**Kick-off: child's unpowered walking exoskeleton**

Our clinics see children who can't hold their legs straight or swing them, but have good arms. They need a two-leg reciprocating gait brace with lockable knees, used with a walker. It has no power source, so nothing needs charging.

**Wearer (first size; each brace is made to measure)**
- 1.2 m tall, up to 30 kg.
- Hip to knee 280 mm, knee to insole 340 mm, clothed pelvis 205 mm wide and tipped 6° forward.
- Ordinary sneakers, 200 mm long, with 16 mm soles.

**Use**
- Steps of at least 350 mm on straight knees, the legs moving in opposite turn.
- Sitting with hips and knees at 90°. Knees hold at straight and at 90°, and can't come free by accident while walking.
- Hips must catch again by themselves on standing up.
- With the child seated and the knees freed, the brace helps to raise the lower leg. Allow 4.2 N m for leg, shoe and brace held level.
- Legs open 20° sideways for putting on.
- The ankle yields a few degrees as the child rolls over the foot.

**Loads**
- Hip 25 N m, sideways at the hip 30 N m, knee 35 N m.
- 300,000 strides a year on each leg.

**Limits**
- At most 3 kg with sneakers.
- At most 450 mm wide at the hips, including anything that is pulled out in use, to fit inside the walker.
- An 8.6 mm child's finger probe must not reach the knee's stops or catches.
- Thigh and lower leg should each lengthen by 8 mm as the child grows, without new parts.
- Worn over clothes, indoors and on dry paths, with some sweat.

**Business**
- 30 braces a year.
- Parts and assembly at or below €3,000 a brace. Processes and suppliers are open.

## Design

**What a 30 kg child asks of the brace**

The hip torque acts between pelvis and thigh. The sideways 30 N m is about 50 N at the foot, some 600 mm below the hip. At the knee, 340 mm above the foot, that leaves 17 N m. With the full weight of 294 N on the ball of the foot, 90 mm ahead of the ankle, the ankle sees about 27 N m.

For the stride I take 25° forward and 15° back from the pelvis. With the pelvis tipped 6°, that is 19° and 21° from vertical. The leg is 636 mm long to the sole, so the step is 636 × (sin 19° + sin 21°) = 435 mm.

**Metal bones, printed skin**

Each brace is made to measure, and only 30 are made a year. A mould at an assumed €5,000 would add €167 to each brace for one piece, so the fitted shapes are powder-printed in PA12.

Printed nylon alone could carry the thigh, but a solid section 22 × 32 mm weighs 0.7 g/mm. A 6061 square tube of 19 × 1.4 mm weighs 0.27 g/mm and is about seven times stiffer sideways. So the tube carries the leg, and the thigh link is a 1.2 mm shell over it. At 35 N m the tube sees 71 MPa at the selector's slot (35,000 / 490 mm³), and 6061 yields at about 240. The shells need openings to let the powder out; the tube's passage serves as one.

Each hip has one milled 7075 housing. It ties together the hip's hub, the cable's swivel, a stay inside the side plate and a spigot. A bent 20 × 1.2 mm tube behind the back joins the two spigots and keeps the hips in line. It sees 95 MPa at 30 N m (30,000 / 314 mm³). A padded saddle on this tube bears on the sacrum, 107 mm below the belt, so the two hold the pelvis upright.

**Making one hip drive the other**

A rocker beam on a pivot behind the back is the simple coupling. With 35 mm cranks each end pulls 714 N, so the pivot loads the tube's middle with 1,430 N. Over 315 mm that adds 180 MPa if the tube's ends are held rigidly, and 360 MPa if they are free. The tube would have to grow.

A push-pull cable returns its reaction to the two housings instead. The 35 mm crank gives 24 mm of travel. The force rises to about 770 N at the stride's ends, where the crank stands some 22° off square. I order the cable for 1,600 N both ways.

The rod end sits 13 mm beside the crank's plate, so a 10 mm steel stud takes the bending: 770 × 13 / 92 mm³ is about 110 MPa. Its screw only clamps the ball.

**Sitting down without losing the latch**

A 7 mm sprung plunger joins the crank's plate to the thigh at 24 mm radius. It carries 25 / 0.024 = 1,040 N, or 28 MPa in shear. Pulling a knob frees the hip by 95° more. The plunger's cross pin never leaves its slot, so it can't be parked in the drawn position. When let go it rides on the thigh's disc and drops in as the child stands.

Drawn, the knobs span 404 mm. That fits the walker, and is why no other mechanism goes outside the hip.

Below the hip, a tongue swings outward by 25° on a 6 mm pin, and a 7 mm pin locks it. The lock pin sits 14 mm below the pivot, so 30 N m puts 2.1 kN on it (30 / 0.014), or 56 MPa in single shear. Four threaded holes in the tongue give the thigh one 10 mm step of growth.

**A knee that only a hand can free**

A sliding ring is the usual lock, but it holds only at straight. A cord from the hip could free the knee under a standing child. I use an 8 mm sprung bolt that drops into one of two notches in a steel sector. It is lifted only by a selector on the thigh, turned by hand through half a turn.

The bolt bears at about 18.4 mm radius, so 35 N m gives 1.9 kN and 38 MPa in shear. Bolt and notches are hardened. The sector's tang is 5 mm steel. Sideways, the 16 N m left at its clamping hole gives about 240 MPa, too much for aluminium under repeated load. Two acetal washers, 25 mm across, take the 17 N m in the clevis.

A printed drum closes in stops and notches. The tang leaves it through a 5.5 mm slot.

A 200 N gas spring on a 29 mm crank gives 5.8 N m at straight against the 4.2 needed. It passes dead centre at 81° and holds a seated knee bent with 1.2 N m.

**An ankle without a hinge**

A hinge would need a pin, two stops and a return spring beside the ankle bone. A leaf gives the few degrees asked for in one piece. So the ankle is a 7075 leaf inside the shank, 14 mm wide and 8.5 mm thick fore and aft. At 27 N m it sees 160 MPa (27,000 / 168.6 mm³) and bends 4.7° over its 154 mm waist; tang and footplate add more. It is painted, because anodising would shorten its fatigue life.

The footplate is laser-cut and bent from 2.5 mm sheet. It is bent soft and hardened afterwards, because hardened 7075 would crack at its 10 mm bend. Milling it would start from a 1.6 kg block and cut nearly all of it away, which the cost aim speaks against.

**Making and buying**

- Housings, catch plates, knuckles, tongues and knee heads are milled in 7075. Pockets and relieved corners suit ordinary cutters.
- Pins, studs, hubs and cable fittings are turned. The knee's pin and bolt and the spread's lock pin are hardened and ground.
- Tongue, knee head, sector and leaf each serve either leg, which saves set-ups.
- Gas springs, rod ends, hip bushes, ball plungers, screws and the cable are bought.

There is no wiring. The cable's conduit rises in a hoop close behind the back.

**Assembly and service**

The hub is pressed into its housing, the side frame slides down over it, and plate and knuckle follow on the journal under one cap. The legs are built separately and screwed to the tongues. Both sides go onto the pelvic tube, where they are bonded and pinned. Back band, back pad, belt and shoes follow, and the cable goes in last. Screws give access to the hip stack. The leaf is bonded to tang and footplate, so a worn ankle means a new lower leg.

**Check against the brief**

- Wearer's measures: met. Hip to knee is 280 mm, knee to insole 340 mm and the pelvis's tilt 6°. There are 208 mm between the side pads for the 205 mm pelvis.
- Step: met, 435 mm against 350. The cable moves the legs in opposite turn.
- Sitting: met. Hips reach 100° with the legs together, knees 100° with a catch at 90°.
- Accidental release of the knee: to be tested. Only the selector lifts the bolt, and it must turn by more than a quarter turn to free it, but a knock on its wing has to be tried.
- Hips catching again: to be tested on a wearer.
- Lower leg's lift: partly met. The spring raises it alone from about 65° of bend; a hand must start it. It gives no help in rising from a chair, which is done on locked knees with the arms. Is a start by hand enough for the clinics? A dead centre past 90° would spare it, but a freed knee would then not stay bent.
- Opening sideways: met, 25° against 20°.
- Ankle: met by calculation, 4.7° in the leaf alone; stiffness to be tested.
- Hip, sideways and knee loads: to be tested. The sums above leave margin, but the cable's 1,600 N rating isn't confirmed by a supplier, and must be before release.
- 300,000 strides: missed as drawn. The footplate's inner corner and the cuff's notch are likely to come near their fatigue limits. Both must be made thicker before the test, by as much as a fatigue sum shows; that uses some of the 0.4 kg left below 3 kg.
- Mass: budgeted at 2.3 kg with sneakers; the pieces as drawn come nearer 2.6 kg. Both are under 3 kg, to be weighed.
- Width: met, 404 mm with the knobs drawn, of 450 allowed.
- Finger probe: met, 5.5 mm slot for an 8.6 mm probe.
- Growth: thigh met, 10 mm for the 8 asked. Lower leg missed, because its joints are bonded. The leaf must be screwed to the footplate instead, with holes for an 8 mm step; whether screws alone carry the 27 N m has to be worked out.
- Sweat: to be tested; the blackened steel needs oil.
- No power source: met.
- 30 a year: met by processes without moulds.
- Cost: not costed. Parts and assembly must be quoted and added up against the €3,000 before release. Printing, shared left and right pieces and the bent footplate serve it.

One more weak spot: 50 N sideways may move a foot by an estimated 19 mm, and both together by 2 × 19 = 38 mm. So each foot stands 66 mm from the middle, where the soles pass 42 mm apart. With the feet 10 mm further in they would pass 22 mm apart, and shoes could brush. This stance has to be tried on a wearer.

The model that follows doesn't yet have the thicker footplate and cuff, nor the lower leg's growth step. No child should walk in the brace until its footplate and cuff are stronger. The lower leg's growth step must come before the stride test, not just before delivery: its screws carry the ankle, and a test on the bonded joint wouldn't cover them.

design.py (build123d, millimetres) builds the pieces and their assembly, and ends with product, the parts list, where each made piece names the folder of its shop programs. Part 1 of 3:

FILE: design.py
"""Child's unpowered walking exoskeleton: a reciprocating gait brace with lockable knees.

A side's sizes are those of the left one: x outward from the thigh's plane, y backward, z up,
from the hip axis (the shank's from the knee axis). Angles about these axes count from straight down, forward positive.
"""
from functools import cache
from math import asin, atan2, copysign, cos, degrees, dist, pi, radians, sin, tan

from build123d import *


LEFT, RIGHT = SIDES = (1, -1)
HIP_X, HIP_HEIGHT, PITCH = 134, 640.2, 6
THIGH, SHANK, KNEE_X, FOOT_X = 280, 340, -5, -68
HIP_RANGE, RELEASE_RANGE, SPREAD_RANGE, KNEE_RANGE, ANKLE_RANGE = (-15, 25), 95, 25, 100, (-5, 10)
HIP_MIDDLE = sum(HIP_RANGE) / 2
HIP_ANGLE = {LEFT: 22, RIGHT: -12}
KNEE_ANGLE = {LEFT: 11, RIGHT: 9}

# Fits and fasteners
RUN, PRESS, SLIP, EDGE = 0.04, 0.04, 0.3, 0.4  # on the diameter: running, pressed, in a printed seat; edge break
PAST = 0.1  # a stop lies so far past the place where its pin drops in
COARSE = {3: 0.5, 4: 0.7, 5: 0.8, 6: 1}
CLEAR = {3: 3.4, 4: 4.5, 5: 5.5, 6: 6.6}
LEAD_IN = 0.8  # at the mouth of a printed socket
INSERT_L, RIVET_D, CLOSE_M5 = 6, 4, 5.2
SUNK_D, SUNK_H = 13.44, 3.72  # head of an ISO 10642 M6 screw

# Side frame: a shell of side plate, shelf and cheek that slides down over the hip housing
PLATE_IN, PLATE_OUT, PLATE_TOP = -24, -15, 198
FRAME_FRONT, PLATE_BACK, SHELF_BACK, FRAME_ROUND = -28, 25, 35, 2.5
SHELF_UNDER, SHELF_INNER, SHELF_OUTER = 41.5, 55, 48
SHELF_HEEL, SHELF_COVE, SHELF_NOSE = 10, 16, 5  # radii under and over the plate's foot, and over the cheek
CHEEK_IN, CHEEK_OUT = 33, 43
PLATE_OUTLINE = [(PLATE_BACK, 62, 10), (PLATE_BACK, PLATE_TOP, 20), (-8, PLATE_TOP, 20), (FRAME_FRONT, 168, 40)]  # y, z, radius
CHEEK_OUTLINE = [(FRAME_FRONT, -44, 14), (12, -32, 30), (44, -4, 14), (SHELF_BACK, 26, 30), (SHELF_BACK, 55, 6)]
SKIN, SHELL, FRAME_RIM, POWDER_D = 1.5, 1.2, 2.2, 6  # of hollow printed pieces; a shell lies over metal
BELT_SLOT_Y, BELT_SLOT_W, BELT_SLOT_Z, BELT_SLOT_L = -16.5, 5, 124, 76
BAND_SCREWS = [(9, 108), (9, 126)]

# Hip housing: one piece of aluminium ties the hub, the cable's trunnion, the side plate and the pelvic tube together.
# A block holds the hub, and a hollow bridge leads from it over the knuckle to the cable arm and the stay. Outlines run round circles: y, z, radius
HOUSING_FACE, HOUSING_WALL, HUB_BOSS_R = 14.3, 1.5, 12
BRIDGE, BRIDGE_BORE = (33, 37, 10), 17
BLOCK_CHIN, BLOCK_BACK = (-5.5, -4, 22), BRIDGE[0] + BRIDGE[2]
BLOCK_OUTLINE = [(-24.5, SHELF_UNDER - 3, 3), BLOCK_CHIN, (23, -15.5, -8.5), (BLOCK_BACK - 0.3, 0, 0.3), BRIDGE, (17, SHELF_UNDER + 8.5, -8.5)]
STOP_FACE, STOP_RING, STOP_SPAN = 9.6, (15, 25), 52  # the stride's stops and their guard
STAY_IN, STAY_OUT, ARM_HEAD_R, ARM_HEAD_OUT = -22, -17, 9.5, 6
ARM_UNDER, STAY_OUTLINE = (52, 41, -8.5), [(31, 81, -9), (*BAND_SCREWS[1], 5.5), (26, 74, 24)]
HOUSING_HOLES = [(41, 62, 10), (36, 23, 8)]  # lighten it: y, z, diameter

# Pelvic tube and sacral saddle
TUBE_D, TUBE_WALL, TUBE_X, TUBE_Z, TUBE_BACK, TUBE_BEND = 20, 1.2, (HOUSING_FACE + CHEEK_IN) / 2, 10, 113, 40
SPIGOT_D, SPIGOT_L, SPIGOT_BORE, SPIGOT_BORE_L, TUBE_PIN_D = TUBE_D - 2 * TUBE_WALL - SLIP, 20, 14, 20, 4
TUBE_PIN_Y = BLOCK_BACK + 9
SADDLE_W, SADDLE_H, SADDLE_T, SADDLE_ROUND, SADDLE_RIB, SADDLE_PITCH = 90, 46, 2, 18, 6, 30

# Hip stack, from the inside out: journal cap, bush, knuckle, bush, catch plate with its bush, hub flange, housing, cap
JOURNAL_D, JOURNAL_END, HUB_D, HUB_END, HUB_TAP = 12, -8.2, 14, CHEEK_IN - 0.5, 13
HUB_FLANGE_D, HUB_FLANGE, HUB_FLAT, HUB_RECESS = 20, (20.5, 22.5), 8, 21.5
TENON_L, TENON_FLAT, KEY_PLAY, KEY_ANGLE = 1.8, 4.5, 0.05, -5  # flats key the hub to the housing, and the journal cap to the hub
CAP_D, CAP_T, CAP_SEAT, CAP_STEM, CAP_HOLLOW = 22, 3, CHEEK_OUT - 2, 18, 5
JOURNAL_CAP_D, JOURNAL_CAP_T, JOURNAL_CAP_EDGE = 19, 7, 2
HIP_BUSH_OD, HIP_BUSH_L, PLATE_BUSH_L, HIP_BUSH_FLANGE, HIP_BUSH_WALL = 14, 7, 12, 20, 1
CATCH_IN, CATCH_T, CATCH_R, CATCH_BOSS_D, CATCH_BOSS_END = 8, 5, 12.5, 19, HUB_FLANGE[0] - HIP_BUSH_WALL
CATCH_OUT = CATCH_IN + CATCH_T
LUG_ANGLE, LUG_W, LUG_R = 80, 10, 22
CRANK_R, CRANK_ANGLE, CRANK_EYE_R, CRANK_BOSS_END = 35, -73, 8, 18
CRANK_STUD_D, CRANK_STUD_FACE, CRANK_STUD_FLANGE, CRANK_STUD_TAP = 10, -1, (13, 0.8), 10  # the rod end's ball is clamped on its face
CRANK_STUD_HOLLOW = (6.5, 5)  # diameter, depth
CRANK_WAY_D, CRANK_WAY_FLOOR = 2 * CRANK_EYE_R + 2, CRANK_BOSS_END + 0.6  # the housing's relief for the crank's boss

# Hip release plunger. Its cross pin never leaves the barrel's slot: let go, it rides on the knuckle's disc and drops in as the wearer stands up
PLUNGER_R, PLUNGER_ANGLE, PLUNGER_D, PLUNGER_TRAVEL = 24, -140, 7, 7
PLUNGER_NOSE, PLUNGER_SEAT, PLUNGER_STEM, PLUNGER_TAIL = 1.2, 17, 5, 4
PLUNGER_BODY = PLUNGER_D - RUN - PRESS  # still runs when the barrel has been pressed in
BARREL_D, BARREL_BODY, BARREL_FLANGE, BARREL_START, BARREL_FLOOR, BARREL_END = 10, 9, 12, 7.2, 30, 40.5
REST_PIN_D, REST_PIN_L, REST_SLOT, REST_FLOOR = 1.5, 8, 2.5, 31.5
REST_PIN_X = REST_FLOOR + REST_PIN_D / 2
PLUNGER_SPRING = dict(wire=0.5, outer=6.4, active_coils=6, free_length=20, fitted_length=BARREL_FLOOR - PLUNGER_SEAT)
KNOB_D, KNOB_T, KNOB_SEAT = 30, 16, CHEEK_OUT + 1.5

# Push-pull cable end, along the rod from the trunnion
ROD_D, ROD_L, ROD_THREAD, CORE_D, CORE_DEPTH = 5, 85, 15, 3.5, 20  # the core's strand is wrapped in flat wire to 4.8 mm
ROD_END_L, ROD_END_TAP, ROD_END_W, ROD_END_EYE, ROD_END_HEAD, ROD_END_NECK, ROD_END_BALL = 27, 11, 8, 6, 16, 9, 11.11  # M5 female rod end
ROD_IN = 10  # screwed into a rod end
ROD_X = CRANK_STUD_FACE - ROD_END_W / 2
TRUNNION_REACH, TRUNNION_SEAT, TRUNNION_L = 82, 14, 22
DRIVER_SLOT = (1.5, 1.2)  # width and depth, in the trunnion and the knee pin
TRUNNION_D, TRUNNION_DEPTH = TRUNNION_SEAT - 2 * RUN, TRUNNION_L + SLIP
GUIDE_D, GUIDE_NOSE, GUIDE_TAIL, FITTING_D, FITTING_PITCH = 11, -36, 26, 8, 1  # M8 x 1 conduit fitting
FITTING_NUT_AT, FITTING_NUT_T, RUN_OUT = 12.6, 4, 3
FERRULE_D, FERRULE_L, FERRULE_TAP, FERRULE_SOCKET, CONDUIT_D = 13, 32, 12, 12, 10
HOOP_SIDE, HOOP_WAY, HOOP_TOP = (4, 98, 160), (0, 0.2, 1), (45, 106, 250)  # the conduit rises close behind the back

# Thigh knuckle, tongue and spread lock
KNUCKLE_W, DISC_T, DISC_R, HORN_R = 14, 6, 30, 37.5
DISC_POCKET_D, DISC_POCKET_R, DISC_POCKETS, DISC_FLOOR = 10.5, 22.5, (-108, -172, -203, -235), 1.5  # lighten the disc
NECK_Y, NECK_BACK, NECK_END, BOSS_R = 16, 23, -43, 15
SPREAD_Z, LOCK_Z, PIN_D = -22, -36, 6
TONGUE_T, TONGUE_HEAD, TONGUE_END = 15.9, 7.5, -93
TONGUE_HOLES = [-57, -67, -77, -87]  # the first and third are in use; the others lengthen the thigh
TONGUE_CRANK, TONGUE_WEB, TONGUE_POCKET = -42, 7.5, (-73, 35, 11)  # where it steps inward; its pockets' middle, length and width
CLEVIS_Y, RELIEF_R = 8, 2.1
SHOULDER_L, SHOULDER_THREAD, SHOULDER_SINK, SHOULDER_TAP = 20, 9.5, 10.5, 10.8  # ISO 7379 shoulder screw 6 x 20, M5
LOCK_D, LOCK_TIP, LOCK_TAIL, LOCK_TRAVEL, DETENT_Y = 7, -2, -26.5, 6.5, -12  # so short a draw clears the shelf when sitting
DIMPLE_D, DIMPLE_DEPTH, DETENT_DEPTH = 2, 0.4, 0.5  # a drilled dimple, and how far the ball sinks into it
DETENT_L, DETENT_BALL, DETENT_STROKE = 9, 2.5, 0.8  # ball plunger M4 x 9
HANDLE_Y, HANDLE_D, HANDLE_X, HANDLE_TOP, HANDLE_T, HANDLE_FLANGE = -22.5, 12, (-22, 6), 5, 9, (14.5, 2.5)
HANDLE_SCREW_D, HANDLE_SCREW_L, HANDLE_HOLE, HANDLE_TAB = 2.9, 16, 3, (3, 11)

# Thigh spar: a square tube inside the thigh link carries the leg from the tongue to the knee head
SPAR_W, SPAR_WALL, SPAR_CORNER, SPAR_TOP = 19, 1.4, 1.5, -50
SPAR_BORE, SPAR_OUT = SPAR_W - 2 * SPAR_WALL, KNEE_X + SPAR_W / 2
SPAR_SLOT = (-2.1, 15, 9)  # for the selector's pin: y, length, width
TONGUE_OUT = SPAR_OUT - SPAR_WALL  # the fork screws draw the tongue against the outer wall

# Thigh link: z, inner x, outer x, front y, back y, corner radius
THIGH_ROWS = [(-36, -16.5, 14.5, -17, 17, 3), (-50, -16.8, 15.3, -17.5, 17.7, 3), (-78, -17.6, 14.5, -19.3, 18, 3), (-112, -19, 10.5, -22, 17, 3),
              (-150, -20, 7, -24, 16, 3), (-186, -18.7, 6, -21, 15, 3), (-216, -17, 6, -17.7, 14.5, 3), (-238, -16.2, 6, -17, 14.5, 3),
              (-250, -16, 6, -17, 14.5, 3)]
THIGH_RIBS, RIB_T = (-115, -162), 2  # bulkheads round the spar
FORK_TOP, FORK_SLOT, FORK_R, FORK_WELL, FORK_BOSS = -45, -84, 19, 10.2, (20, 16.5)  # the boss round the upper screw: diameter, face
THIGH_BLOCK = (40, 16, -3)  # above the selector: height from its axis, width, middle
THIGH_BEAD, BEAD_D, BEAD_KNOB = [(12.5, 0, -102), (8, -1, -140)], 4, 6  # a round bead runs from a knob down to the block

# Knee head, sector and bolt, from the knee axis
HEAD_W, HEAD_R, HEAD_SHOULDER, HEAD_SLOT, HEAD_ROOF = 19, 13, 30, 8.1, 21.5
PLUG_W, PLUG_TOP = SPAR_BORE - 0.2, 60
HEAD_NOSE = 15  # its roof reaches so far forward, to stop the knee at straight
HEAD_SCREWS, HEAD_TAP = [(-5.6, 39), (-5.6, 56)], 4.5
KNEE_PIN_D, KNEE_PIN_HEAD, KNEE_PIN_HEAD_T, KNEE_PIN_TAP = 8, 12, 2.5, 9
KNEE_PIN_L = HEAD_W + 0.1  # its screw tightens on the pin, and leaves the clevis open
KNEE_BUSH_BORE, KNEE_BUSH_D, KNEE_BUSH_L, KNEE_BUSH_FLANGE, KNEE_BUSH_T = 8.08, 10, 2.4, 13, 1.3  # the bore closes a little as it is pressed in
KNEE_WASHER_D, KNEE_WASHER_T = 25, 1.5
SECTOR_T, SECTOR_R, NOTCH_W, NOTCH_R, SIT_ANGLE = 5, 21, 8.4, 14.5, 90
BUMPER_D, BUMPER_T, BUMPER_PROUD, BUMPER_Y = 5, 3, 0.35, -8.6
TANG_W, TANG_END, TANG_SCREWS, TANG_OUT = 20, -72, [-40, -66], KNEE_X + SECTOR_T / 2
TANG_WINDOW, TANG_HOLE = (16, 12), -19  # length and width, between the screws; a hole to clamp it by, inside the cover
BOLT_D, BOLT_TIP_L, BOLT_NECK, BOLT_COLLAR, BOLT_COLLAR_T, BOLT_LIFT = 8, 24, 3.5, 11.7, 2.5, 7.5
BOLT_PILOT_D, BOLT_PILOT_L = 6.5, 4  # centres its spring
BOLT_TIP = NOTCH_R + BOLT_LIFT  # held clear of the rim by the selector

# Knee cover: a drum about the knee axis that shuts in both stops and both notches. Only the tang comes out, through a slot too narrow for a finger
COVER_R, COVER_W, COVER_ROUND, COVER_COVE = 28, 22, 2, 5
COVER_SLOT, COVER_SLOT_FRONT, COVER_SCREW_Z, COVER_PAD = 5.5, 36, 14, 8

# Knee selector, along its own axis from the bolt's. It turns half round between two stops, and a ball plunger holds it at each
SELECTOR_Z, SELECTOR_TURN, SELECTOR_D, SELECTOR_FLANGE, SELECTOR_FOOT, SELECTOR_RANGE = -178, 25, 15, 19, (14.2, 15.7), 180
SELECTOR_STEM = SELECTOR_D - 0.1
BEZEL_D, BEZEL_BODY, BEZEL_SEAT, BEZEL_T = 27, 20, 24.5, 2
WING_W, WING_H, WING_PEAK, SELECTOR_DETENT_AT = 6, 5, 5.5, 21.2
TICK_W, TICK_DEPTH = 1.5, 0.5  # peak and tick point up when the knee is free, down when it is set to lock
ECCENTRIC_D, ECCENTRIC_L, ECCENTRIC_TIP, O_RING_AT, O_RING_GROOVE = 3, 20, 2.8, 17.9, (12.5, 2)
BOLT_COLLAR_Z = SELECTOR_Z + THIGH + BOLT_LIFT / 2 + ECCENTRIC_D / 2
BOLT_SPRING = dict(wire=0.7, outer=9, active_coils=10, free_length=38, fitted_length=18)
CUP_SEAT = BOLT_COLLAR_Z + BOLT_COLLAR_T + BOLT_SPRING["fitted_length"] - THIGH  # the spring's cup is pinned in the spar
CUP_DEPTH, CUP_ROOF, CUP_PIN_D, CUP_PIN_L = 5, 8, 3, 24
CUP_PIN_Z = CUP_SEAT + CUP_ROOF / 2

# Knee gas spring 6/15 with eyes, stroke 40. It lifts the freed lower leg to the straight lock with a third to spare.
# Its crank passes dead centre 9 degrees before the sitting angle, so a freed seated knee stays bent
GAS_L, GAS_STROKE, GAS_ROD, GAS_TUBE, GAS_BODY, GAS_HOLE, GAS_EYE, GAS_T, GAS_END = 145, 40, 6, 15, 70, 6.1, 12, 6, 16
STRUT_TOP, STRUT_CRANK_R, STRUT_CRANK_ANGLE, EYE_PLAY = (28, -140), 29, -88, 0.1
KNEE_CRANK_T, KNEE_CRANK_EYE, KNEE_CRANK_ELBOW, TANG_SPACER = 3, 7.5, 8, (10, 5.2, 4)  # spacer: outside, bore, length
LEAF_HEAD_T = 7  # the tang screws clamp crank, spacers, ankle leaf and tang
KNEE_CRANK_IN = TANG_OUT + LEAF_HEAD_T + TANG_SPACER[2]
STUD_SEAT, STUD_SEAT_L, STUD_HEAD, STUD_END, CLIP_GROOVE, CLIP_D, CLIP_T = 8, KNEE_CRANK_T + 0.3, (10, 0.8), 1.5, 5, 11, 0.7
STUD_CLIP_AT = STUD_SEAT_L + GAS_T + 2 * EYE_PLAY
STRUT_X = KNEE_CRANK_IN + STUD_SEAT_L + EYE_PLAY + GAS_T / 2
STRUT_SCREW_L, STRUT_BOSS_D = 25, 14  # ISO 7379 shoulder screw 6 x 25, M5
STRUT_WEBS = [(-13, 2, 20, 20), (-0.5, 4.5, 25, 30)]  # inner x, thickness, run above and below the boss
STRUT_SEAT = STRUT_X + GAS_T / 2 + EYE_PLAY - STRUT_SCREW_L
STRUT_LUG = (STRUT_SEAT - INSERT_L, STRUT_X - GAS_T / 2 - EYE_PLAY)

# Shank: z, inner x, outer x, front y, back y, corner radius. A socket on the tang carries the cuff; below it the ankle leaf swings free in the room
SHANK_ROWS = [(-27, -10.2, 7.2, -13.5, 13, 3), (-46, -13.6, 7.7, -16.5, 14.5, 3), (-78, -14.9, 7, -18.3, 14.5, 3), (-115, -15.4, 5.2, -19, 13, 3),
              (-155, -18.8, 0.9, -19, 12, 3), (-195, -23.5, -3.7, -18, 11.5, 3), (-226, -27.2, -8.5, -17.3, 12, 3),
              (-246, -29.5, -11.9, -17.3, 13, 3)]
SHANK_ROOM = [(-76, -10.4, 5, -12, 11, 0.5), (-95, -11.8, 5.2, -16.2, 11.4, 1.2), (-130, -14.7, 2.1, -17.6, 11.2, 1.8),
              (-160, -18.1, -0.9, -17.6, 10.7, 1.5), (-195, -22.2, -5, -16.7, 10.3, 1.2), (-226, -25.9, -9.8, -16, 10.8, 1.2),
              (-247, -28.4, -13.4, -16, 11.8, 1.2)]
CUFF_Z, CUFF_TILT, CUFF_T, CUFF_SKIN, CUFF_X = -70, 6, 2.5, 1.8, 0  # the cuff's own frame leans with the shin
CUFF_CORNER, CUFF_FRONT, CUFF_TIP = (-31, -10, -31), (-64, 3, -44), -160  # x, y, radius of the wall's middle; where it ends
# A second wall runs straight from the strut's inner edge and thickens the front; with four webs it makes a box of the corner
CUFF_TIE, CUFF_INNER, CUFF_TIE_END, CUFF_TIE_Z, CUFF_WEBS = (-9, -8, 0), (-64.8, 4.8, -44), -150, (16, -46), (16, 2, -21, -44.2)
CUFF_UPPER = [(8, -34), (-8, -50), (-30, -62), (-65, -64), (-95, -60), (-120, -54)]  # its edges seen from the front: x, z
CUFF_LOWER = [(-120, -66), (-106, -88), (-92, -120), (-62, -150), (-34, -168), (-20, -185), (-13, -208)]
LOOP_ANGLE, LOOP_Z, LOOP_TURN, LOOP_T, LOOP_W, LOOP_SEAT, LOOP_SLOT, LOOP_BAR = -138, -8, 48, 5, 36, 1.5, 15, 6
STRAP_W, STRAP_T, STRAP_Z, STRAP_FOLD = 25, 2, -20, 5
STRAP_BAR, STRAP_EAR = (-4, 26, 3.5), 6  # x, y, radius of the bar that the strap is sewn round; height of its two ears
CALF = [(-38, 34), (-67, 25)]  # centres of the strap's two bends

# Footplate, from the insole under the ankle. It runs from the shoe's heel to behind the ball of the foot,
# and its outer edge rises past the ankle bone as a thin upright
FOOT_T, FOOT_BEND, FOOT_SIDE, FOOT_FLANGE_Y, FOOT_FLANGE_H, UPRIGHT_W, UPRIGHT_H = 2.5, 10, 36, (-62, 28), 28, 27, 80
FOOTPLATE = [(16, FOOT_FLANGE_Y[1], 9.5), (16, 55, 16), (-19, 55, 18), (-19, 5, 50), (-11, -30, 50),
             (-21, -74, 14)]  # from the cove behind the flange round heel, inner edge and front: x, y, radius
FOOT_RIVETS, RIVET_SINK = [(y, z) for y in (-6.5, 6.5) for z in (56, 72)], 7  # flush toward the foot
ANKLE_PAD = (48, 62, 26, 3)  # middle, height, width, thickness

# Ankle leaf, from the knee axis: a bar that is thin fore and aft, where it is the ankle's spring, and wide sideways
LEAF_W, LEAF_T, LEAF_FOOT_T, LEAF_FOOT_W, LEAF_FOOT_L, LEAF_BLEND, LEAF_WINDOW = 14, 8.5, 4, 25, 30, 30, 11
LEAF_HEAD, LEAF_FOOT = (TANG_OUT, -32), (FOOT_X + FOOT_SIDE + FOOT_T, UPRIGHT_H - SHANK)  # the ends of its inner edge: x, z
LEAF_LEAN = degrees(atan2(LEAF_HEAD[0] - LEAF_FOOT[0], LEAF_HEAD[1] - LEAF_FOOT[1]))
LEAF_FLARES, LEAF_RAMP = (43, 57, 211, 229), 14  # from its top, where the waist begins and ends; the run from a lap to the full width
ANKLE = (-16, 0, -205)  # the foot turns about this place as leaf and footplate bend

# Belt, back band and pads
BELT_W, BELT_T, BELT_Z, BELT_SHOULDER, BELT_R, BELT_END = 50, 2, 117, 30, 69, -62
TAB_T, TAB_L, TAB_W, TAB_ROUND = 1.5, 26, 46, 4
BAND_W, BAND_T, BAND_Z, BAND_FRONT, BAND_BACK, BAND_R = 34, 1.5, BELT_Z, -1, 95, 66
PAD_T, THICK_PAD_T = 4, 6
PAD_HOLE, SHIN_PAD_W, SHIN_PAD_Z, SIDE_PAD = 9, 44, -24, (9, 163, 26, 46)  # side pad: y, z, width, height

# Sneaker, from the insole under the ankle: y, inner x, outer x, height, fullness
SHOE_ROWS = [(58, -7, 7, 40, 3), (55, -17, 17, 52, 3.5), (47, -27, 29, 60, 4), (32, -33, 40.5, 66, 5), (10, -35, 43, 72, 6), (-14, -36, 43.5, 74, 5),
             (-36, -37, 43, 62, 3.2), (-58, -40, 43, 47, 2.8), (-80, -42, 41, 36, 2.6), (-102, -40, 36, 28, 2.6), (-121, -33, 28, 23, 2.6),
             (-134, -22, 16, 17, 2.6), (-139, -10, 4, 10, 2.6)]
SHOE_WALL, SOLE_T, SOLE_RIM = 2.5, 16, 3
SOLE_SIDE = [(70, 9, 0), (10, 6, 60), (-70, 1, 100), (-136, 1, 1), (-138.5, 10.5, 1), (-150, 10.5, 0), (-150, -6, 0), (-85, -15.9, 200), (42, -15.9, 60),
             (70, -11, 0)]
SHOE_COLLAR = [(62, 56), (40, 52), (16, 43), (-6, 44), (-18, 54), (-15, 66), (-10, 80)]  # y, z; it ends in the tongue
SHOE_STRAP, SHOE_LACES = (-36, 20), [-53, -62, -71, -80]
SHOE_TAB = [(35, 48, 0), (47, 42, 0)]  # the strap's free end
SHOE_EYESTAY = (-65, 50, 56, 7)  # the band round the laces: y, width, length, breadth


# Geometry helpers
STANDING = (Align.CENTER, Align.CENTER, Align.MIN)


def polar(r, angle):
    """y and z at r from a side-to-side axis."""
    return -r * sin(radians(angle)), -r * cos(radians(angle))


def rounded(corners):
    """A polygon through (u, v, radius) corners."""
    with BuildSketch() as outline:
        Polygon(*[c[:2] for c in corners], align=None)
        for u, v, r in corners:
            if r:
                fillet(outline.vertices().sort_by_distance((u, v, 0))[0], r)
    return outline.sketch


def half(*corners):
    """The half section of a round piece from (diameter, z) corners; a third number chamfers that corner."""
    points = []
    for before, here, after in zip(corners[-1:] + corners, corners, corners[1:] + corners[:1]):
        p = Vector(here[0] / 2, 0, here[1])
        points += [p + (Vector(q[0] / 2, 0, q[1]) - p).normalized() * here[2] for q in (before, after)] if len(here) > 2 else [p]
    return Face(Wire.make_polygon(points))


def sector(r, start, end):
    """A slice of a disc between two angles."""
    with BuildSketch() as piece:
        with BuildLine():
            ThreePointArc(polar(r, start), polar(r, (start + end) / 2), polar(r, end))
            Polyline(polar(r, end), (0, 0), polar(r, start))
        make_face()
    return piece.sketch


def arc_slot(r, start, end, width):
    with BuildSketch() as slot:
        SlotArc(Edge.make_three_point_arc(*[polar(r, a) for a in (start, (start + end) / 2, end)]), width)
    return slot.sketch


def sections(rows, skin=0.0):
    """Level sections of a link; with a skin, those of the room in it."""
    faces = []
    for z, x0, x1, y0, y1, r in rows:
        with BuildSketch(Plane.XY.offset(z)) as section:
            with Locations(((x0 + x1) / 2, (y0 + y1) / 2)):
                RectangleRounded(x1 - x0 - 2 * skin, y1 - y0 - 2 * skin, r - skin)
        faces.append(section.sketch.face())
    return faces


def runs(path):
    """The straights of a strip that passes round circles (x, y, radius; negative clockwise, 0 at its ends): from, to, heading."""
    straights = []
    for (x0, y0, r0), (x1, y1, r1) in zip(path, path[1:]):
        way = atan2(y1 - y0, x1 - x0) - asin((r1 - r0) / dist((x0, y0), (x1, y1)))
        straights.append(((x0 + r0 * sin(way), y0 - r0 * cos(way)), (x1 + r1 * sin(way), y1 - r1 * cos(way)), way))
    return straights


def wrap(before, after, r):
    """The signed angle through which a strip turns between two straights."""
    return copysign((copysign(1, r) * (after[2] - before[2])) % (2 * pi), r)


def strip(path, thickness):
    """The edge view of such a strip."""
    straights = runs(path)
    with BuildSketch() as view:
        with BuildLine():
            ends = []
            for off in (thickness / 2, -thickness / 2):
                lines = [[(x + off * sin(way), y - off * cos(way)) for x, y in (a, b)] for a, b, way in straights]
                for line in lines:
                    Line(*line)
                for k, (x, y, r) in enumerate(path[1:-1]):
                    way = straights[k][2] + wrap(straights[k], straights[k + 1], r) / 2
                    ThreePointArc(lines[k][1], (x + (r + off) * sin(way), y - (r + off) * cos(way)), lines[k + 1][0])
                ends.append((lines[0][0], lines[-1][1]))
            for pair in zip(*ends):
                Line(*pair)
        make_face()
    return view.sketch


def hull(circles):
    """The shape inside a band that runs counter-clockwise round circles; a negative radius makes a hollow."""
    straights = runs([*circles, circles[0]])
    with BuildSketch() as shape:
        with BuildLine():
            for (x, y, r), before, after in zip(circles, straights[-1:] + straights, straights):
                CenterArc((x, y), abs(r), degrees(before[2]) - copysign(90, r), degrees(wrap(before, after, r)))
                Line(*after[:2])
        make_face()
    return shape.sketch


def keyed(d, flat, corner, angle=0):
    """A round pocket with one flat, which faces an angle."""
    with BuildSketch() as pocket:
        Circle(d / 2)
        with Locations(polar(flat + KEY_PLAY + d / 2, angle)):
            Rectangle(d, d, rotation=-angle, mode=Mode.SUBTRACT)
        fillet(pocket.edges().filter_by(GeomType.LINE)[0].vertices(), corner)
    return pocket.sketch


def leaving(circle, angle, run):
    """A strip's end: on a circle at an angle from +x, then so far along its travel."""
    x, y, r = circle
    a, way = radians(angle), copysign(run, r * run)
    return x + abs(r) * cos(a) - way * sin(a), y + abs(r) * sin(a) + way * cos(a), 0


def inside(circle, by):
    return circle[0], circle[1], copysign(abs(circle[2]) - by, circle[2])


def facing(origin, way, x_dir=None):
    return Location(Plane(origin=origin, x_dir=x_dir, z_dir=way))


def bore(diameter, start, end):
    """A cylinder between two points, to add or cut."""
    way = Vector(end) - Vector(start)
    return Solid.make_cylinder(diameter / 2, way.length, Plane(start, z_dir=way))


def tap_depths(d, thread):
    """Core diameter and the depth of its full bore under a blind thread."""
    return d - COARSE[d], thread + 2 * COARSE[d]


def point(diameter):
    """The height of a drill's point."""
    return diameter / 2 / tan(radians(59))


def seat(d, length):
    """A through bore about z = 0 with a lead-in at each end."""
    end = length / 2
    return Solid.revolve(half((0, -end), (d + 2 * EDGE, -end), (d, EDGE - end), (d, end - EDGE), (d + 2 * EDGE, end), (0, end)), 360, Axis.Z)


def lead_in(d):
    """The chamfer of a hole that goes down from z = 0."""
    return Solid.revolve(half((0, 0), (d + 2 * EDGE, 0), (d, -EDGE), (0, -EDGE)), 360, Axis.Z)


def mouth(width, depth):
    """The lead-in of an oblong socket that goes down from z = 0."""
    with BuildPart() as lead:
        with BuildSketch(Plane.XY.offset(-LEAD_IN)):
            Rectangle(width, depth)
        with BuildSketch():
            Rectangle(width + 2 * EDGE, depth + 2 * EDGE)
        loft()
    return lead.part


def drilled(d, depth):
    """A blind hole from z = 0 down."""
    return Solid.revolve(half((0, 0), (d, 0), (d, -depth), (0, -depth - point(d))), 360, Axis.Z)


def tapped(d, thread):
    """A blind tapped hole from z = 0 down."""
    core, depth = tap_depths(d, thread)
    return Solid.revolve(half((0, 0), (d, 0), (d, -thread), (core, -thread), (core, -depth), (0, -depth - point(core))), 360, Axis.Z)


# Places worked out from the sizes
CRANK, PLUNGER, STRUT_CRANK = polar(CRANK_R, CRANK_ANGLE), polar(PLUNGER_R, PLUNGER_ANGLE), polar(STRUT_CRANK_R, STRUT_CRANK_ANGLE)
TRUNNION = tuple(a + b for a, b in zip(polar(CRANK_R, CRANK_ANGLE + HIP_MIDDLE), polar(TRUNNION_REACH, CRANK_ANGLE + HIP_MIDDLE - 90)))
CABLE_WAY = Vector(0, *polar(1, CRANK_ANGLE + HIP_MIDDLE - 90))
CUFF = Pos(0, 0, CUFF_Z) * Rot(0, CUFF_TILT, 0)
CUFF_END = leaving(CUFF_FRONT, CUFF_TIP, 1)
LEAF = Pos(*LEAF_HEAD) * Rot(0, 0, -LEAF_LEAN)  # seen from the front
LEAF_INWARD = Vector(-1, 0).rotate(Axis.Z, LEAF_LEAN)


def selector_place(side=LEFT):
    return facing((side * KNEE_X, 0, SELECTOR_Z), (side * cos(radians(SELECTOR_TURN)), -sin(radians(SELECTOR_TURN)), 0), (0, 0, 1))


def loop_place(side=LEFT):
    """On the cuff's seat for the strap loop, in the cuff's frame: z outward, x up."""
    x, y, _ = leaving(inside(CUFF_FRONT, -CUFF_T / 2 - LOOP_SEAT), LOOP_ANGLE, 0)
    return facing((side * x, y, LOOP_Z), (side * cos(radians(LOOP_ANGLE)), sin(radians(LOOP_ANGLE)), 0), (0, 0, 1))


def plunger_way(d):
    """The arc that a part of the plunger sweeps in a stride, with room round it."""
    return arc_slot(PLUNGER_R, PLUNGER_ANGLE + HIP_RANGE[0] - 1, PLUNGER_ANGLE + HIP_RANGE[1] + 1, d + 1)


def frame_section(skin=0.0):
    """The side frame seen from the front; with a skin, the room in it, which is open below the plate."""
    shell = min(skin, SHELL)  # the cheek lies over the housing
    inner = ([(PLATE_IN + skin, SHELF_UNDER + SHELF_HEEL, 0), (PLATE_IN - 1, SHELF_UNDER + SHELF_HEEL, 0), (PLATE_IN - 1, -50, 0)] if skin
             else [(PLATE_IN, SHELF_UNDER, SHELF_HEEL), (CHEEK_IN, SHELF_UNDER, 3), (CHEEK_IN, -50, 0)])
    return Plane.XZ * rounded([(PLATE_IN + skin, PLATE_TOP + 5, 0), *inner, (CHEEK_OUT - shell, -50, 0),
                               (CHEEK_OUT - shell, SHELF_OUTER - shell, SHELF_NOSE - shell),
                               (PLATE_OUT - skin, SHELF_INNER - skin, SHELF_COVE + skin), (PLATE_OUT - skin, PLATE_TOP + 5, 0)])


@cache
def make_side_frame(side):
    if side == RIGHT:
        return mirror(make_side_frame(LEFT), Plane.YZ)
    outline, behind = rounded(PLATE_OUTLINE + CHEEK_OUTLINE), (Align.MIN, Align.MIN, Align.MAX)
    with BuildPart() as frame:
        extrude(frame_section(), 60, both=True)
        with BuildSketch(Plane.YZ):
            add(outline)
            with Locations((BELT_SLOT_Y, BELT_SLOT_Z)):
                SlotOverall(BELT_SLOT_L, BELT_SLOT_W, rotation=90, mode=Mode.SUBTRACT)
        extrude(amount=60, both=True, mode=Mode.INTERSECT)
        fillet(sharp_edges(frame.part), FRAME_ROUND)
        # Hollow, but for the belt's bar, a rib over the stay and the cap's boss
        with BuildPart(mode=Mode.SUBTRACT):
            extrude(frame_section(SKIN), 60, both=True)
            with BuildSketch(Plane.YZ):
                offset(outline, -FRAME_RIM)
                with Locations((BELT_SLOT_Y + BELT_SLOT_W / 2 + FRAME_RIM, BELT_SLOT_Z)):
                    RectangleRounded(30, BELT_SLOT_L + 12, 6, align=(Align.MAX, Align.CENTER), mode=Mode.SUBTRACT)
                with Locations(SIDE_PAD[:2]):
                    Rectangle(SKIN, SIDE_PAD[3], mode=Mode.SUBTRACT)
            extrude(amount=60, both=True, mode=Mode.INTERSECT)
            add(bore(CAP_D + 2 * FRAME_RIM, (CAP_SEAT - FRAME_RIM, 0, 0), (CHEEK_OUT, 0, 0)), mode=Mode.SUBTRACT)
        # Room for the block, the bridge and the cable arm
        with Locations((HOUSING_FACE, FRAME_FRONT, SHELF_UNDER)):
            Box(CHEEK_IN - HOUSING_FACE, 80, 10, align=behind, mode=Mode.SUBTRACT)
        with Locations((PLATE_IN, 0, BRIDGE[1] + BRIDGE[2] + SLIP)):
            Box(CHEEK_IN - PLATE_IN, 50, 10, align=behind, mode=Mode.SUBTRACT)
        with Locations((PLATE_IN + SKIN, 0, STAY_OUTLINE[0][1])):
            Box(PLATE_OUT - PLATE_IN - 2 * SKIN, 50, 50, align=behind, mode=Mode.SUBTRACT)
        # Only the plunger's tail passes the cheek, so that no finger enters its slot
        extrude(Plane.YZ.offset(CHEEK_IN) * plunger_way(PLUNGER_TAIL), CHEEK_OUT - CHEEK_IN, dir=(1, 0, 0), mode=Mode.SUBTRACT)
        with Locations(Plane.YZ.offset(CHEEK_OUT)):
            CounterBoreHole((CAP_STEM + SLIP) / 2, CAP_D / 2 + SLIP, CHEEK_OUT - CAP_SEAT, CHEEK_OUT - CHEEK_IN)
        for y, z in BAND_SCREWS:  # each screw draws a pad of the inner skin onto the stay
            add(bore(PAD_HOLE, (PLATE_IN, y, z), (STAY_IN, y, z)))
            add(bore(CLEAR[4], (PLATE_IN, y, z), (STAY_IN, y, z)), mode=Mode.SUBTRACT)
    return frame.part


def sharp_edges(part):
    """The edges at which two faces meet at an angle."""
    faces = {}
    for face in part.faces():
        for edge in face.edges():
            faces.setdefault(edge, []).append(face)
    return [e for e, pair in faces.items() if len(pair) == 2 and pair[0].normal_at(e @ 0.5).dot(pair[1].normal_at(e @ 0.5)) < 0.95]


def swelling(skin=0.0):
    """Foot and face of the swelling that carries the selector; with a skin, those of the room in it."""
    faces = []
    for z, middle, length, width in ((3, 12 + 2 * skin, 48 - 4 * skin, 13), (BEZEL_SEAT - skin, 0, BEZEL_D / 2 + 4 - skin, BEZEL_D / 2 + 1)):
        with BuildSketch(Plane(selector_place()).offset(z)) as section:
            with Locations((middle, 0)):
                Ellipse(length, width - skin)
        faces.append(section.sketch.face())
    return faces


def thigh_shape(skin=0.0):
    """The thigh link's outside; with a skin, the room in it."""
    slot, (high, wide, middle) = KNUCKLE_W + SLIP, THIGH_BLOCK
    with BuildPart() as shape:
        loft(sections(THIGH_ROWS, skin))
        with BuildSketch(Plane.YZ):  # the cheek's round top, and the lower end
            with Locations((0, TONGUE_HOLES[0])):
                Rectangle(60, 30, align=(Align.CENTER, Align.MIN))
                Circle(FORK_R - skin, mode=Mode.SUBTRACT)
            with Locations((0, HEAD_SHOULDER - THIGH + skin)):
                Rectangle(60, 5, align=(Align.CENTER, Align.MAX))
        extrude(amount=30, both=True, mode=Mode.SUBTRACT)
        # Fork: its outer cheek stands high, and its slot is open to the front
        with Locations((slot / 2 + skin, 0, FORK_TOP - skin)):
            Box(40, 50, 20, align=(Align.MAX, Align.CENTER, Align.MIN), mode=Mode.SUBTRACT)
        with Locations((TONGUE_OUT - slot / 2, 0, FORK_SLOT - skin)):
            Box(slot + 2 * skin, 30, 60, align=(Align.CENTER, Align.MAX, Align.MIN), mode=Mode.SUBTRACT)
        # Swelling that carries the selector, and the block above it
        loft(swelling(skin))
        with BuildPart() as block:
            with BuildSketch(Plane(selector_place())):
                with Locations((high / 2, middle)):
                    RectangleRounded(high - 2 * skin, wide - 2 * skin, 4 - skin)
            extrude(amount=BEZEL_SEAT - 0.5 - skin)
            fillet(block.faces().sort_by(Axis((0, 0, 0), Plane(selector_place()).z_dir))[-1].edges(), 2 - skin)
    return shape.part


@cache
def make_thigh_link(side):
    """A shell over the spar."""
    if side == RIGHT:
        return mirror(make_thigh_link(LEFT), Plane.YZ)
    place, lug, way, (boss, face) = selector_place(), STRUT_LUG, SPAR_W + SLIP, FORK_BOSS
    with BuildPart() as link:
        add(thigh_shape())
        add([bore(BEAD_D, *THIGH_BEAD), bore(boss, (0, 0, TONGUE_HOLES[0]), (face, 0, TONGUE_HOLES[0]))])
        with Locations(THIGH_BEAD[0]):
            Sphere(BEAD_KNOB / 2)
        # Hollow, but for two bulkheads, the screws' wells and the seats of the selector and the cup's pin
        with BuildPart(mode=Mode.SUBTRACT):
            add(thigh_shape(SHELL))
            with Locations(*[(SPAR_OUT + SKIN, 0, z) for z in THIGH_RIBS]):
                Box(60, 60, RIB_T, mode=Mode.SUBTRACT)
            add([bore(FORK_WELL + 2 * SHELL, (KNEE_X, 0, z), (face, 0, z)) for z in TONGUE_HOLES[::2]], mode=Mode.SUBTRACT)
            add(bore(CUP_PIN_D + 4, (KNEE_X, 0, CUP_PIN_Z), (KNEE_X - SPAR_W, 0, CUP_PIN_Z)), mode=Mode.SUBTRACT)
            with Locations(place):
                add([bore(SELECTOR_D, (0, 0, 0), (0, 0, BEZEL_SEAT)),
                     bore(BEZEL_BODY + 2 * SKIN, (0, 0, SELECTOR_FOOT[0] - SKIN), (0, 0, BEZEL_SEAT))], mode=Mode.SUBTRACT)
        # The gas spring's boss, on two webs that bear on the spar
        for x, thick, above, below in STRUT_WEBS:
            with BuildSketch(Plane.YZ.offset(x)):
                add(hull([(SPAR_W / 2, STRUT_TOP[1] + above, 1), (SPAR_W / 2, STRUT_TOP[1] - below, 1), (*STRUT_TOP, STRUT_BOSS_D / 2 - 1)]))
            extrude(amount=thick, dir=(1, 0, 0))
        add(bore(STRUT_BOSS_D, (lug[0], *STRUT_TOP), (lug[1], *STRUT_TOP)))
        add(bore(PIN_D, (lug[0], *STRUT_TOP), (lug[1], *STRUT_TOP)), mode=Mode.SUBTRACT)
        # The spar's way, which also lets the powder out, and the tongue's
        with Locations((KNEE_X, 0, 0)):
            Box(way, way, 2 * THIGH, mode=Mode.SUBTRACT)
        with Locations(facing((KNEE_X, 0, HEAD_SHOULDER - THIGH), (0, 0, -1), (1, 0, 0))):
            add(mouth(way, way), mode=Mode.SUBTRACT)
        with Locations((0, 0, SPAR_TOP)):
            Box(KNUCKLE_W + SLIP, way, 20, align=STANDING, mode=Mode.SUBTRACT)
        add([bore(FORK_WELL, (KNEE_X, 0, z), (face, 0, z)) for z in TONGUE_HOLES[::2]], mode=Mode.SUBTRACT)
        add(bore(CUP_PIN_D + SLIP, (KNEE_X - SPAR_W, 0, CUP_PIN_Z), (KNEE_X + CUP_PIN_L / 2 + 1, 0, CUP_PIN_Z)), mode=Mode.SUBTRACT)
        # Selector's seat, the arc whose ends stop its pin, and the way of its ball plunger
        with Locations(place):
            add(bore(BEZEL_BODY + SLIP, (0, 0, SELECTOR_FOOT[0] - 0.1), (0, 0, BEZEL_SEAT)), mode=Mode.SUBTRACT)
            add(bore(4.2, (0, 0, SELECTOR_DETENT_AT), (-40, 0, SELECTOR_DETENT_AT)), mode=Mode.SUBTRACT)
        with BuildSketch(Plane(place)):
            short = degrees(SLIP / BOLT_LIFT)
            add(arc_slot(BOLT_LIFT / 2, short - 90, SELECTOR_RANGE - 90 - short, ECCENTRIC_D + SLIP))
        extrude(amount=SELECTOR_FOOT[0], mode=Mode.SUBTRACT)
        add([bore(CLEAR[6], (KNEE_X, y, z - THIGH), (20, y, z - THIGH)) for y, z in HEAD_SCREWS], mode=Mode.SUBTRACT)
    return link.part


def make_spring_cup():
    """Seats the bolt's spring: z up from that seat, x along its pin."""
    d = BOLT_SPRING["outer"] + 3 * SLIP
    with BuildPart() as cup:
        with BuildSketch(Plane.XY.offset(-CUP_DEPTH)):
            RectangleRounded(SPAR_BORE - 2 * SLIP, SPAR_BORE - 2 * SLIP, 5)
        extrude(amount=CUP_DEPTH + CUP_ROOF)
        chamfer(cup.edges().group_by(Axis.Z)[0], EDGE)
        revolve(half((0, 0), (d, 0), (d, SHELL - CUP_DEPTH), (d + 2 * SHELL, -CUP_DEPTH), (0, -CUP_DEPTH)), Axis.Z, mode=Mode.SUBTRACT)
        add(bore(CUP_PIN_D + SLIP, (-SPAR_W, 0, CUP_ROOF / 2), (SPAR_W, 0, CUP_ROOF / 2)), mode=Mode.SUBTRACT)
    return cup.part


def cover_shape(skin=0.0):
    """The knee cover's drum and neck, lying flat; with a skin, the room in it."""
    front, back = -HEAD_NOSE - SLIP - SHELL + skin, HEAD_R + SLIP + SHELL - skin
    with BuildPart() as shape:
        with BuildSketch() as outline:
            Circle(COVER_R - skin)
            with Locations((front, 0)):
                Rectangle(back - front, 2 * COVER_R, align=(Align.MIN, Align.MIN))
            fillet(outline.vertices().filter_by_position(Axis.Y, 1, COVER_R), COVER_COVE + skin)
        extrude(amount=COVER_W / 2 - skin, both=True)
        fillet(shape.edges().filter_by(Plane.XY), COVER_ROUND - skin)
    return shape.part


def make_knee_cover():
    with BuildPart() as cover:
        add(cover_shape())
        add(cover_shape(SHELL), mode=Mode.SUBTRACT)
        with Locations((0, HEAD_SHOULDER - SLIP)):
            Box(2 * COVER_R, COVER_R, COVER_W, align=(Align.CENTER, Align.MIN, Align.CENTER), mode=Mode.SUBTRACT)
        extrude(sector(2 * COVER_R, COVER_SLOT_FRONT, -180), COVER_SLOT / 2, both=True, mode=Mode.SUBTRACT)
        for way in (1, -1):  # each screw draws a pad onto the knee head's cheek
            add(bore(COVER_PAD, (0, COVER_SCREW_Z, way * HEAD_W / 2), (0, COVER_SCREW_Z, way * COVER_W / 2)))
        Hole(KNEE_PIN_HEAD / 2 + SLIP)
        with Locations((0, COVER_SCREW_Z)):
            Hole(CLEAR[3] / 2)
    return cover.part

@cache
def make_shank(side):
    if side == RIGHT:
        return mirror(make_shank(LEFT), Plane.YZ)
    tie, socket = [CUFF_TIE, CUFF_INNER, leaving(CUFF_INNER, CUFF_TIE_END, 1)], (SECTOR_T + LEAF_HEAD_T + SLIP, TANG_W + SLIP)
    inner, floor = KNEE_X - (SECTOR_T + SLIP) / 2, SHANK_ROOM[0][0]
    with BuildPart() as cuff:
        with BuildSketch(Plane(CUFF).offset(50)):
            add(strip([(CUFF_X, 0, 0), CUFF_CORNER, CUFF_FRONT, CUFF_END], CUFF_SKIN))
        extrude(amount=-230)
        with BuildSketch(Plane(CUFF).offset(CUFF_TIE_Z[0])):
            add(strip(tie, CUFF_T))
        extrude(amount=CUFF_TIE_Z[1] - CUFF_TIE_Z[0])
        with BuildSketch(*[Plane(CUFF).offset(z) for z in CUFF_WEBS]):
            Polygon(*runs(tie)[0][:2], leaving(CUFF_INNER, -70, 0)[:2], leaving(CUFF_FRONT, -90, 0)[:2],
                    *[leaving(CUFF_CORNER, angle, 0)[:2] for angle in range(-90, 1, 18)], align=None)
            with Locations(leaving(inside(CUFF_CORNER, 7), -55, 0)[:2]):
                Circle(POWDER_D / 2, mode=Mode.SUBTRACT)
        extrude(amount=-CUFF_SKIN, dir=Plane(CUFF).z_dir)
        with BuildSketch(Plane.XZ):
            with BuildLine():
                Spline(*CUFF_UPPER)
                Spline(*CUFF_LOWER)
                Line(CUFF_UPPER[-1], CUFF_LOWER[0])
                Line(CUFF_LOWER[-1], CUFF_UPPER[0])
            make_face()
        extrude(amount=70, both=True, mode=Mode.INTERSECT)
    with BuildPart() as shank:
        loft(sections(SHANK_ROWS))
        add(cuff.part)
        with Locations(CUFF):
            add(strap_bar())
            with Locations(loop_place()):
                add(bore(14, (0, 0, 0), (0, 0, -CUFF_T)))
                add([bore(RIVET_D + 0.2, (0, 0, 1), (0, 0, -8)), bore(7.6, (0, 0, -CUFF_T - LOOP_SEAT), (0, 0, -8))], mode=Mode.SUBTRACT)
        add(bore(2 * (COVER_R + SKIN), (-COVER_W, 0, 0), (COVER_W, 0, 0)), mode=Mode.SUBTRACT)  # its top follows the knee cover
        # The leaf's room, the socket of tang and leaf, and the ways of their two spacers and screws
        loft(sections(SHANK_ROOM), ruled=True, mode=Mode.SUBTRACT)
        with BuildSketch(Plane.XZ):  # its inner wall falls away for the leaf, which slides in from below
            Polygon((inner, 0), (inner, floor + LEAF_RAMP), (inner - LEAF_RAMP * tan(radians(LEAF_LEAN)), floor), (inner + socket[0], floor),
                    (inner + socket[0], 0), align=None)
        extrude(amount=socket[1] / 2, both=True, mode=Mode.SUBTRACT)
        with Locations((KNEE_X + LEAF_HEAD_T / 2, 0, -COVER_R - SKIN)):
            add(mouth(*socket), mode=Mode.SUBTRACT)
            Box(*[size + 2 * EDGE for size in socket], 10, align=STANDING, mode=Mode.SUBTRACT)
        for z in TANG_SCREWS:
            add([bore(TANG_SPACER[0] + SLIP, (KNEE_X, 0, z), (10, 0, z)), bore(CLEAR[5], (KNEE_X, 0, z), (KNEE_X - SECTOR_T + 0.5, 0, z))],
                mode=Mode.SUBTRACT)
    return shank.part


def strap_bar():
    """The bar behind the strut that the calf strap is sewn round, between two ears, in the cuff's frame."""
    x, y, r = STRAP_BAR
    low, high = STRAP_Z - STRAP_W / 2 - 1, STRAP_Z + STRAP_W / 2 + 1
    with BuildPart() as bar:
        with BuildSketch(Plane.XY.offset(low - STRAP_EAR), Plane.XY.offset(high)):
            SlotCenterPoint((x, y - 7), (x, y), 2 * r + 0.4)
        extrude(amount=STRAP_EAR)
        add(bore(2 * r, (x, y, low), (x, y, high)))
    return bar.part


@cache
def make_lock_handle(side):
    if side == RIGHT:
        return mirror(make_lock_handle(LEFT), Plane.YZ)
    x0, x1 = HANDLE_X
    with BuildPart() as handle:
        add(bore(HANDLE_D, (x0, HANDLE_Y, LOCK_Z), (x1, HANDLE_Y, LOCK_Z)))
        fillet(handle.edges().filter_by(GeomType.CIRCLE), 2)
        with BuildPart() as loop:
            with BuildSketch(Plane.XZ.offset(-HANDLE_Y)):
                add(rounded([(x0 + 1, LOCK_Z, 0), (0, LOCK_Z, 0), (0, HANDLE_TOP + 3, 7), (x0 + 1, HANDLE_TOP - 8, 9)]))
                add(rounded([(x0 + 5.5, LOCK_Z + 7, 3), (-4.5, LOCK_Z + 7, 3), (-4.5, HANDLE_TOP - 6, 3), (x0 + 5.5, HANDLE_TOP - 12, 4)]),
                    mode=Mode.SUBTRACT)
            extrude(amount=HANDLE_T / 2, both=True)
            fillet(loop.edges().filter_by(Plane.XZ).filter_by(lambda e: e.center().Z > LOCK_Z + 1), 1.5)
        with BuildPart() as flange:
            add(bore(HANDLE_FLANGE[0], (x0, HANDLE_Y, LOCK_Z), (x0 + HANDLE_FLANGE[1], HANDLE_Y, LOCK_Z)))
            fillet(flange.edges().filter_by(GeomType.CIRCLE), 0.8)
        add(bore(LOCK_D + 3.5, (0, HANDLE_Y, LOCK_Z), (0, -NECK_Y, LOCK_Z)))
        # The ball plunger's body stands in this tab's slot: it keeps the loop upright and stops the pin when drawn
        with BuildSketch(Plane.YZ.offset(-KNUCKLE_W / 2 - SLIP)):
            add(link_shape((HANDLE_Y, LOCK_Z), HANDLE_TAB[1] / 2, (DETENT_Y + LOCK_TRAVEL, LOCK_Z), HANDLE_TAB[1] / 2))
            with Locations((DETENT_Y + (LOCK_TRAVEL - SLIP) / 2, LOCK_Z)):
                SlotCenterToCenter(LOCK_TRAVEL, 4 + SLIP, mode=Mode.SUBTRACT)
        extrude(amount=-HANDLE_TAB[0])
        add(bore(LOCK_D + 0.1, (0, LOCK_TAIL, LOCK_Z), (0, -NECK_Y, LOCK_Z)), mode=Mode.SUBTRACT)
        add([bore(HANDLE_HOLE + 0.2, (x1, HANDLE_Y, LOCK_Z), (0, HANDLE_Y, LOCK_Z)),
             bore(HANDLE_SCREW_D - 0.5, (0, HANDLE_Y, LOCK_Z), (x1 - HANDLE_SCREW_L - 2, HANDLE_Y, LOCK_Z))], mode=Mode.SUBTRACT)
    return handle.part


def make_saddle():
    """Bears on the sacrum, well below the belt: x along the pelvic tube, z forward from its axis."""
    r = TUBE_D / 2 + 0.1
    with BuildPart() as saddle:
        with BuildSketch(Plane.XY.offset(TUBE_D / 2 + SADDLE_T)):
            RectangleRounded(SADDLE_W, SADDLE_H, SADDLE_ROUND)
        extrude(amount=-SADDLE_T - SLIP)
        with BuildSketch(*[Plane.YZ.offset(k * SADDLE_PITCH) for k in (-1, 0, 1)]):
            Polygon((-r - SKIN, 0), (r + SKIN, 0), (r + 5, r), (-r - 5, r), align=None)
        extrude(amount=SADDLE_RIB / 2, both=True)
        add(bore(2 * r, (-SADDLE_W, 0, 0), (SADDLE_W, 0, 0)), mode=Mode.SUBTRACT)
    return saddle.part


def make_release_knob():
    with BuildPart() as knob:
        Cylinder(KNOB_D / 2, KNOB_T, align=STANDING)
        fillet(knob.edges().sort_by(Axis.Z)[-1], 9.5)
        fillet(knob.edges().sort_by(Axis.Z)[0], 6)
        revolve(half((10, 0), (16, 0), (16, 3), (25, 5, 1), (22, KNOB_T - 4, 2), (10, KNOB_T - 3)), Axis.Z, mode=Mode.SUBTRACT)  # hollow
        add(bore(5, (0, 0, 0), (0, 0, INSERT_L + 1.5)), mode=Mode.SUBTRACT)
    return knob.part


def make_strap_loop():
    corner, slot = 6, STRAP_T + 1
    reach = LOOP_SLOT + slot / 2 + LOOP_BAR - corner
    with BuildPart() as loop:
        extrude(hull([(0, 0, 6.5), (reach, corner - LOOP_W / 2, corner), (reach, LOOP_W / 2 - corner, corner)]), LOOP_T, dir=(0, 0, 1))
        with BuildSketch():
            with Locations((LOOP_SLOT, 0)):
                SlotOverall(STRAP_W + 2, slot, rotation=90)
        extrude(amount=LOOP_T, mode=Mode.SUBTRACT)
        fillet(loop.edges().filter_by(Plane.XY), 0.8)
        Hole(RIVET_D / 2 + 0.15)
    return loop.part


# Milled and laser-cut pieces lie flat: x backward, y up
def stay_outline():
    """The cable arm, and the stay that rises inside the side plate."""
    return hull([BRIDGE, ARM_UNDER, (*TRUNNION, ARM_HEAD_R), *STAY_OUTLINE])


def block_pocket():
    """Open toward the cheek. It leaves a solid bar from the hub's boss to the spigot, and a thick wall from there to the bridge"""
    y, z, r = inside(BLOCK_CHIN, HOUSING_WALL)
    corner = 3.5
    top = SHELF_UNDER - HOUSING_WALL - corner
    return hull([(y - r + corner, top, corner), (y, z, r), (5, -17.5, corner), (0, 0, -HUB_BOSS_R),
                 (*polar(PLUNGER_R, PLUNGER_ANGLE + HIP_RANGE[1]), BARREL_BODY / 2 + 1), (26, 20, corner), (17.5, top, corner)])


def stop_ring():
    """The stride's two stops, and between them a guard round the catch plate's lug."""
    with BuildSketch() as ring:
        add(sector(STOP_RING[1], *[LUG_ANGLE + HIP_MIDDLE + way * STOP_SPAN for way in (-1, 1)]))
        Circle(STOP_RING[0], mode=Mode.SUBTRACT)
        with BuildSketch(mode=Mode.SUBTRACT):
            add(sector(2 * LUG_R, *[LUG_ANGLE + a for a in HIP_RANGE]))
            for a in HIP_RANGE:
                Rectangle(LUG_W, 4 * LUG_R, rotation=-LUG_ANGLE - a)
            Circle(LUG_R + 0.9, mode=Mode.INTERSECT)
        fillet(ring.vertices().filter_by(lambda v: LUG_R < Vector(v).length < LUG_R + 1), RELIEF_R)
        fillet(ring.vertices().filter_by(lambda v: min(abs(Vector(v).length - r) for r in STOP_RING) < 0.01), 0.6)
    return ring.sketch


def crank_way():
    """Where the crank's boss passes the block."""
    return [polar(CRANK_R, CRANK_ANGLE + a) for a in (HIP_MIDDLE, HIP_RANGE[0])]


@cache
def make_hip_housing(side):
    if side == RIGHT:
        return mirror(make_hip_housing(LEFT), Plane.XY)
    up, trunnion, cable = (0, 0, 1), Vector(*TRUNNION, ROD_X), Vector(CABLE_WAY.Y, CABLE_WAY.Z) * 2 * ARM_HEAD_R
    with BuildPart() as housing:
        extrude(Plane.XY.offset(HOUSING_FACE) * hull(BLOCK_OUTLINE), CHEEK_IN - HOUSING_FACE, dir=up)
        extrude(Plane.XY.offset(STAY_IN) * stay_outline(), STAY_OUT - STAY_IN, dir=up)
        with BuildSketch(Plane.XY.offset(STAY_OUT)):  # the bridge
            add(hull(BLOCK_OUTLINE))
            add(stay_outline(), mode=Mode.INTERSECT)
        extrude(amount=HOUSING_FACE - STAY_OUT, dir=up)
        extrude(Plane.XY.offset(STOP_FACE) * stop_ring(), HOUSING_FACE - STOP_FACE, dir=up)
        # Head of the cable arm, with the trunnion's seat
        add(bore(2 * ARM_HEAD_R, (*TRUNNION, STAY_OUT), (*TRUNNION, ARM_HEAD_OUT)))
        with Locations((*TRUNNION, ARM_HEAD_OUT)):
            add([drilled(TRUNNION_SEAT - 0.5, TRUNNION_DEPTH + 0.5), bore(TRUNNION_SEAT, (0, 0, 0), (0, 0, -TRUNNION_DEPTH)), lead_in(TRUNNION_SEAT)],
                mode=Mode.SUBTRACT)
        add([bore(GUIDE_D + 1, trunnion - cable, trunnion), bore(FITTING_D + 1.2, trunnion, trunnion + cable)], mode=Mode.SUBTRACT)
        # Spigot for the pelvic tube
        with Locations(facing((BLOCK_BACK + SPIGOT_L, TUBE_Z, TUBE_X), (1, 0, 0))):
            add(Solid.revolve(half((0, 0), (SPIGOT_D, 0, LEAD_IN), (SPIGOT_D, -SPIGOT_L), (0, -SPIGOT_L)), 360, Axis.Z))
            add(drilled(SPIGOT_BORE, SPIGOT_BORE_L), mode=Mode.SUBTRACT)
        # Pocket, plunger's way, the crank's relief and the hub's keyed seat
        extrude(Plane.XY.offset(HOUSING_FACE + HOUSING_WALL) * block_pocket(), 20, dir=up, mode=Mode.SUBTRACT)
        extrude(Plane.XY.offset(HOUSING_FACE) * plunger_way(BARREL_BODY), 20, dir=up, mode=Mode.SUBTRACT)
        extrude(Plane.XY.offset(HOUSING_FACE) * hull([(*at, CRANK_WAY_D / 2) for at in crank_way()]), CRANK_WAY_FLOOR - HOUSING_FACE, dir=up,
                mode=Mode.SUBTRACT)
        add([bore(HUB_RECESS, (0, 0, HOUSING_FACE), (0, 0, HUB_FLANGE[0] + SLIP)), bore(HUB_D, (0, 0, HOUSING_FACE), (0, 0, CHEEK_IN))],
            mode=Mode.SUBTRACT)
        extrude(Plane.XY.offset(HUB_FLANGE[0]) * hub_pocket(), HUB_FLANGE[1] - HUB_FLANGE[0], dir=up, mode=Mode.SUBTRACT)
        with Locations(facing((0, 0, HUB_FLANGE[1]), (0, 0, -1))):
            add(lead_in(HUB_D), mode=Mode.SUBTRACT)
        for y, z, d in [(*BRIDGE[:2], BRIDGE_BORE), (TUBE_PIN_Y, TUBE_Z, TUBE_PIN_D), *HOUSING_HOLES, *[(*at, 4) for at in BAND_SCREWS]]:
            add(bore(d, (y, z, STAY_IN), (y, z, CHEEK_IN)), mode=Mode.SUBTRACT)
    return housing.part


def hub_pocket():
    return keyed(HUB_RECESS - 0.5, HUB_FLAT, 3.1, KEY_ANGLE)


def tenon_pocket():
    return keyed(JOURNAL_D + 2 * KEY_PLAY, TENON_FLAT, 1.05)


def make_journal_cap():
    """Closes the hip's stack."""
    with BuildPart() as cap:
        revolve(half((0, 0), (JOURNAL_CAP_D, 0), (JOURNAL_CAP_D, JOURNAL_CAP_T, JOURNAL_CAP_EDGE), (0, JOURNAL_CAP_T)), Axis.Z)
        extrude(tenon_pocket(), TENON_L + 0.2, dir=(0, 0, 1), mode=Mode.SUBTRACT)
        with Locations((0, 0, JOURNAL_CAP_T)):
            CounterSinkHole(CLEAR[6] / 2, SUNK_D / 2, counter_sink_angle=90)
    return cap.part


def knuckle_boss():
    """The knuckle's full-width part: boss, neck and clevis."""
    roof = SPREAD_Z + TONGUE_HEAD + PAST / 2
    with BuildSketch() as boss:
        add(rounded([(-NECK_Y, NECK_END, 2), (-CLEVIS_Y, NECK_END, 1), (-CLEVIS_Y, roof, 0), (CLEVIS_Y, roof, 0), (CLEVIS_Y, NECK_END, 1),
                     (NECK_Y, NECK_END, 2), (NECK_BACK, SPREAD_Z - 5, 6), (NECK_BACK, SPREAD_Z + 6, 6), (BOSS_R - 3, BOSS_R - 2, 12),
                     (-NECK_Y, BOSS_R - 2, 13)]))
        with Locations((RELIEF_R - CLEVIS_Y, roof), (CLEVIS_Y - RELIEF_R, roof)):
            Circle(RELIEF_R, mode=Mode.SUBTRACT)
    return boss.sketch
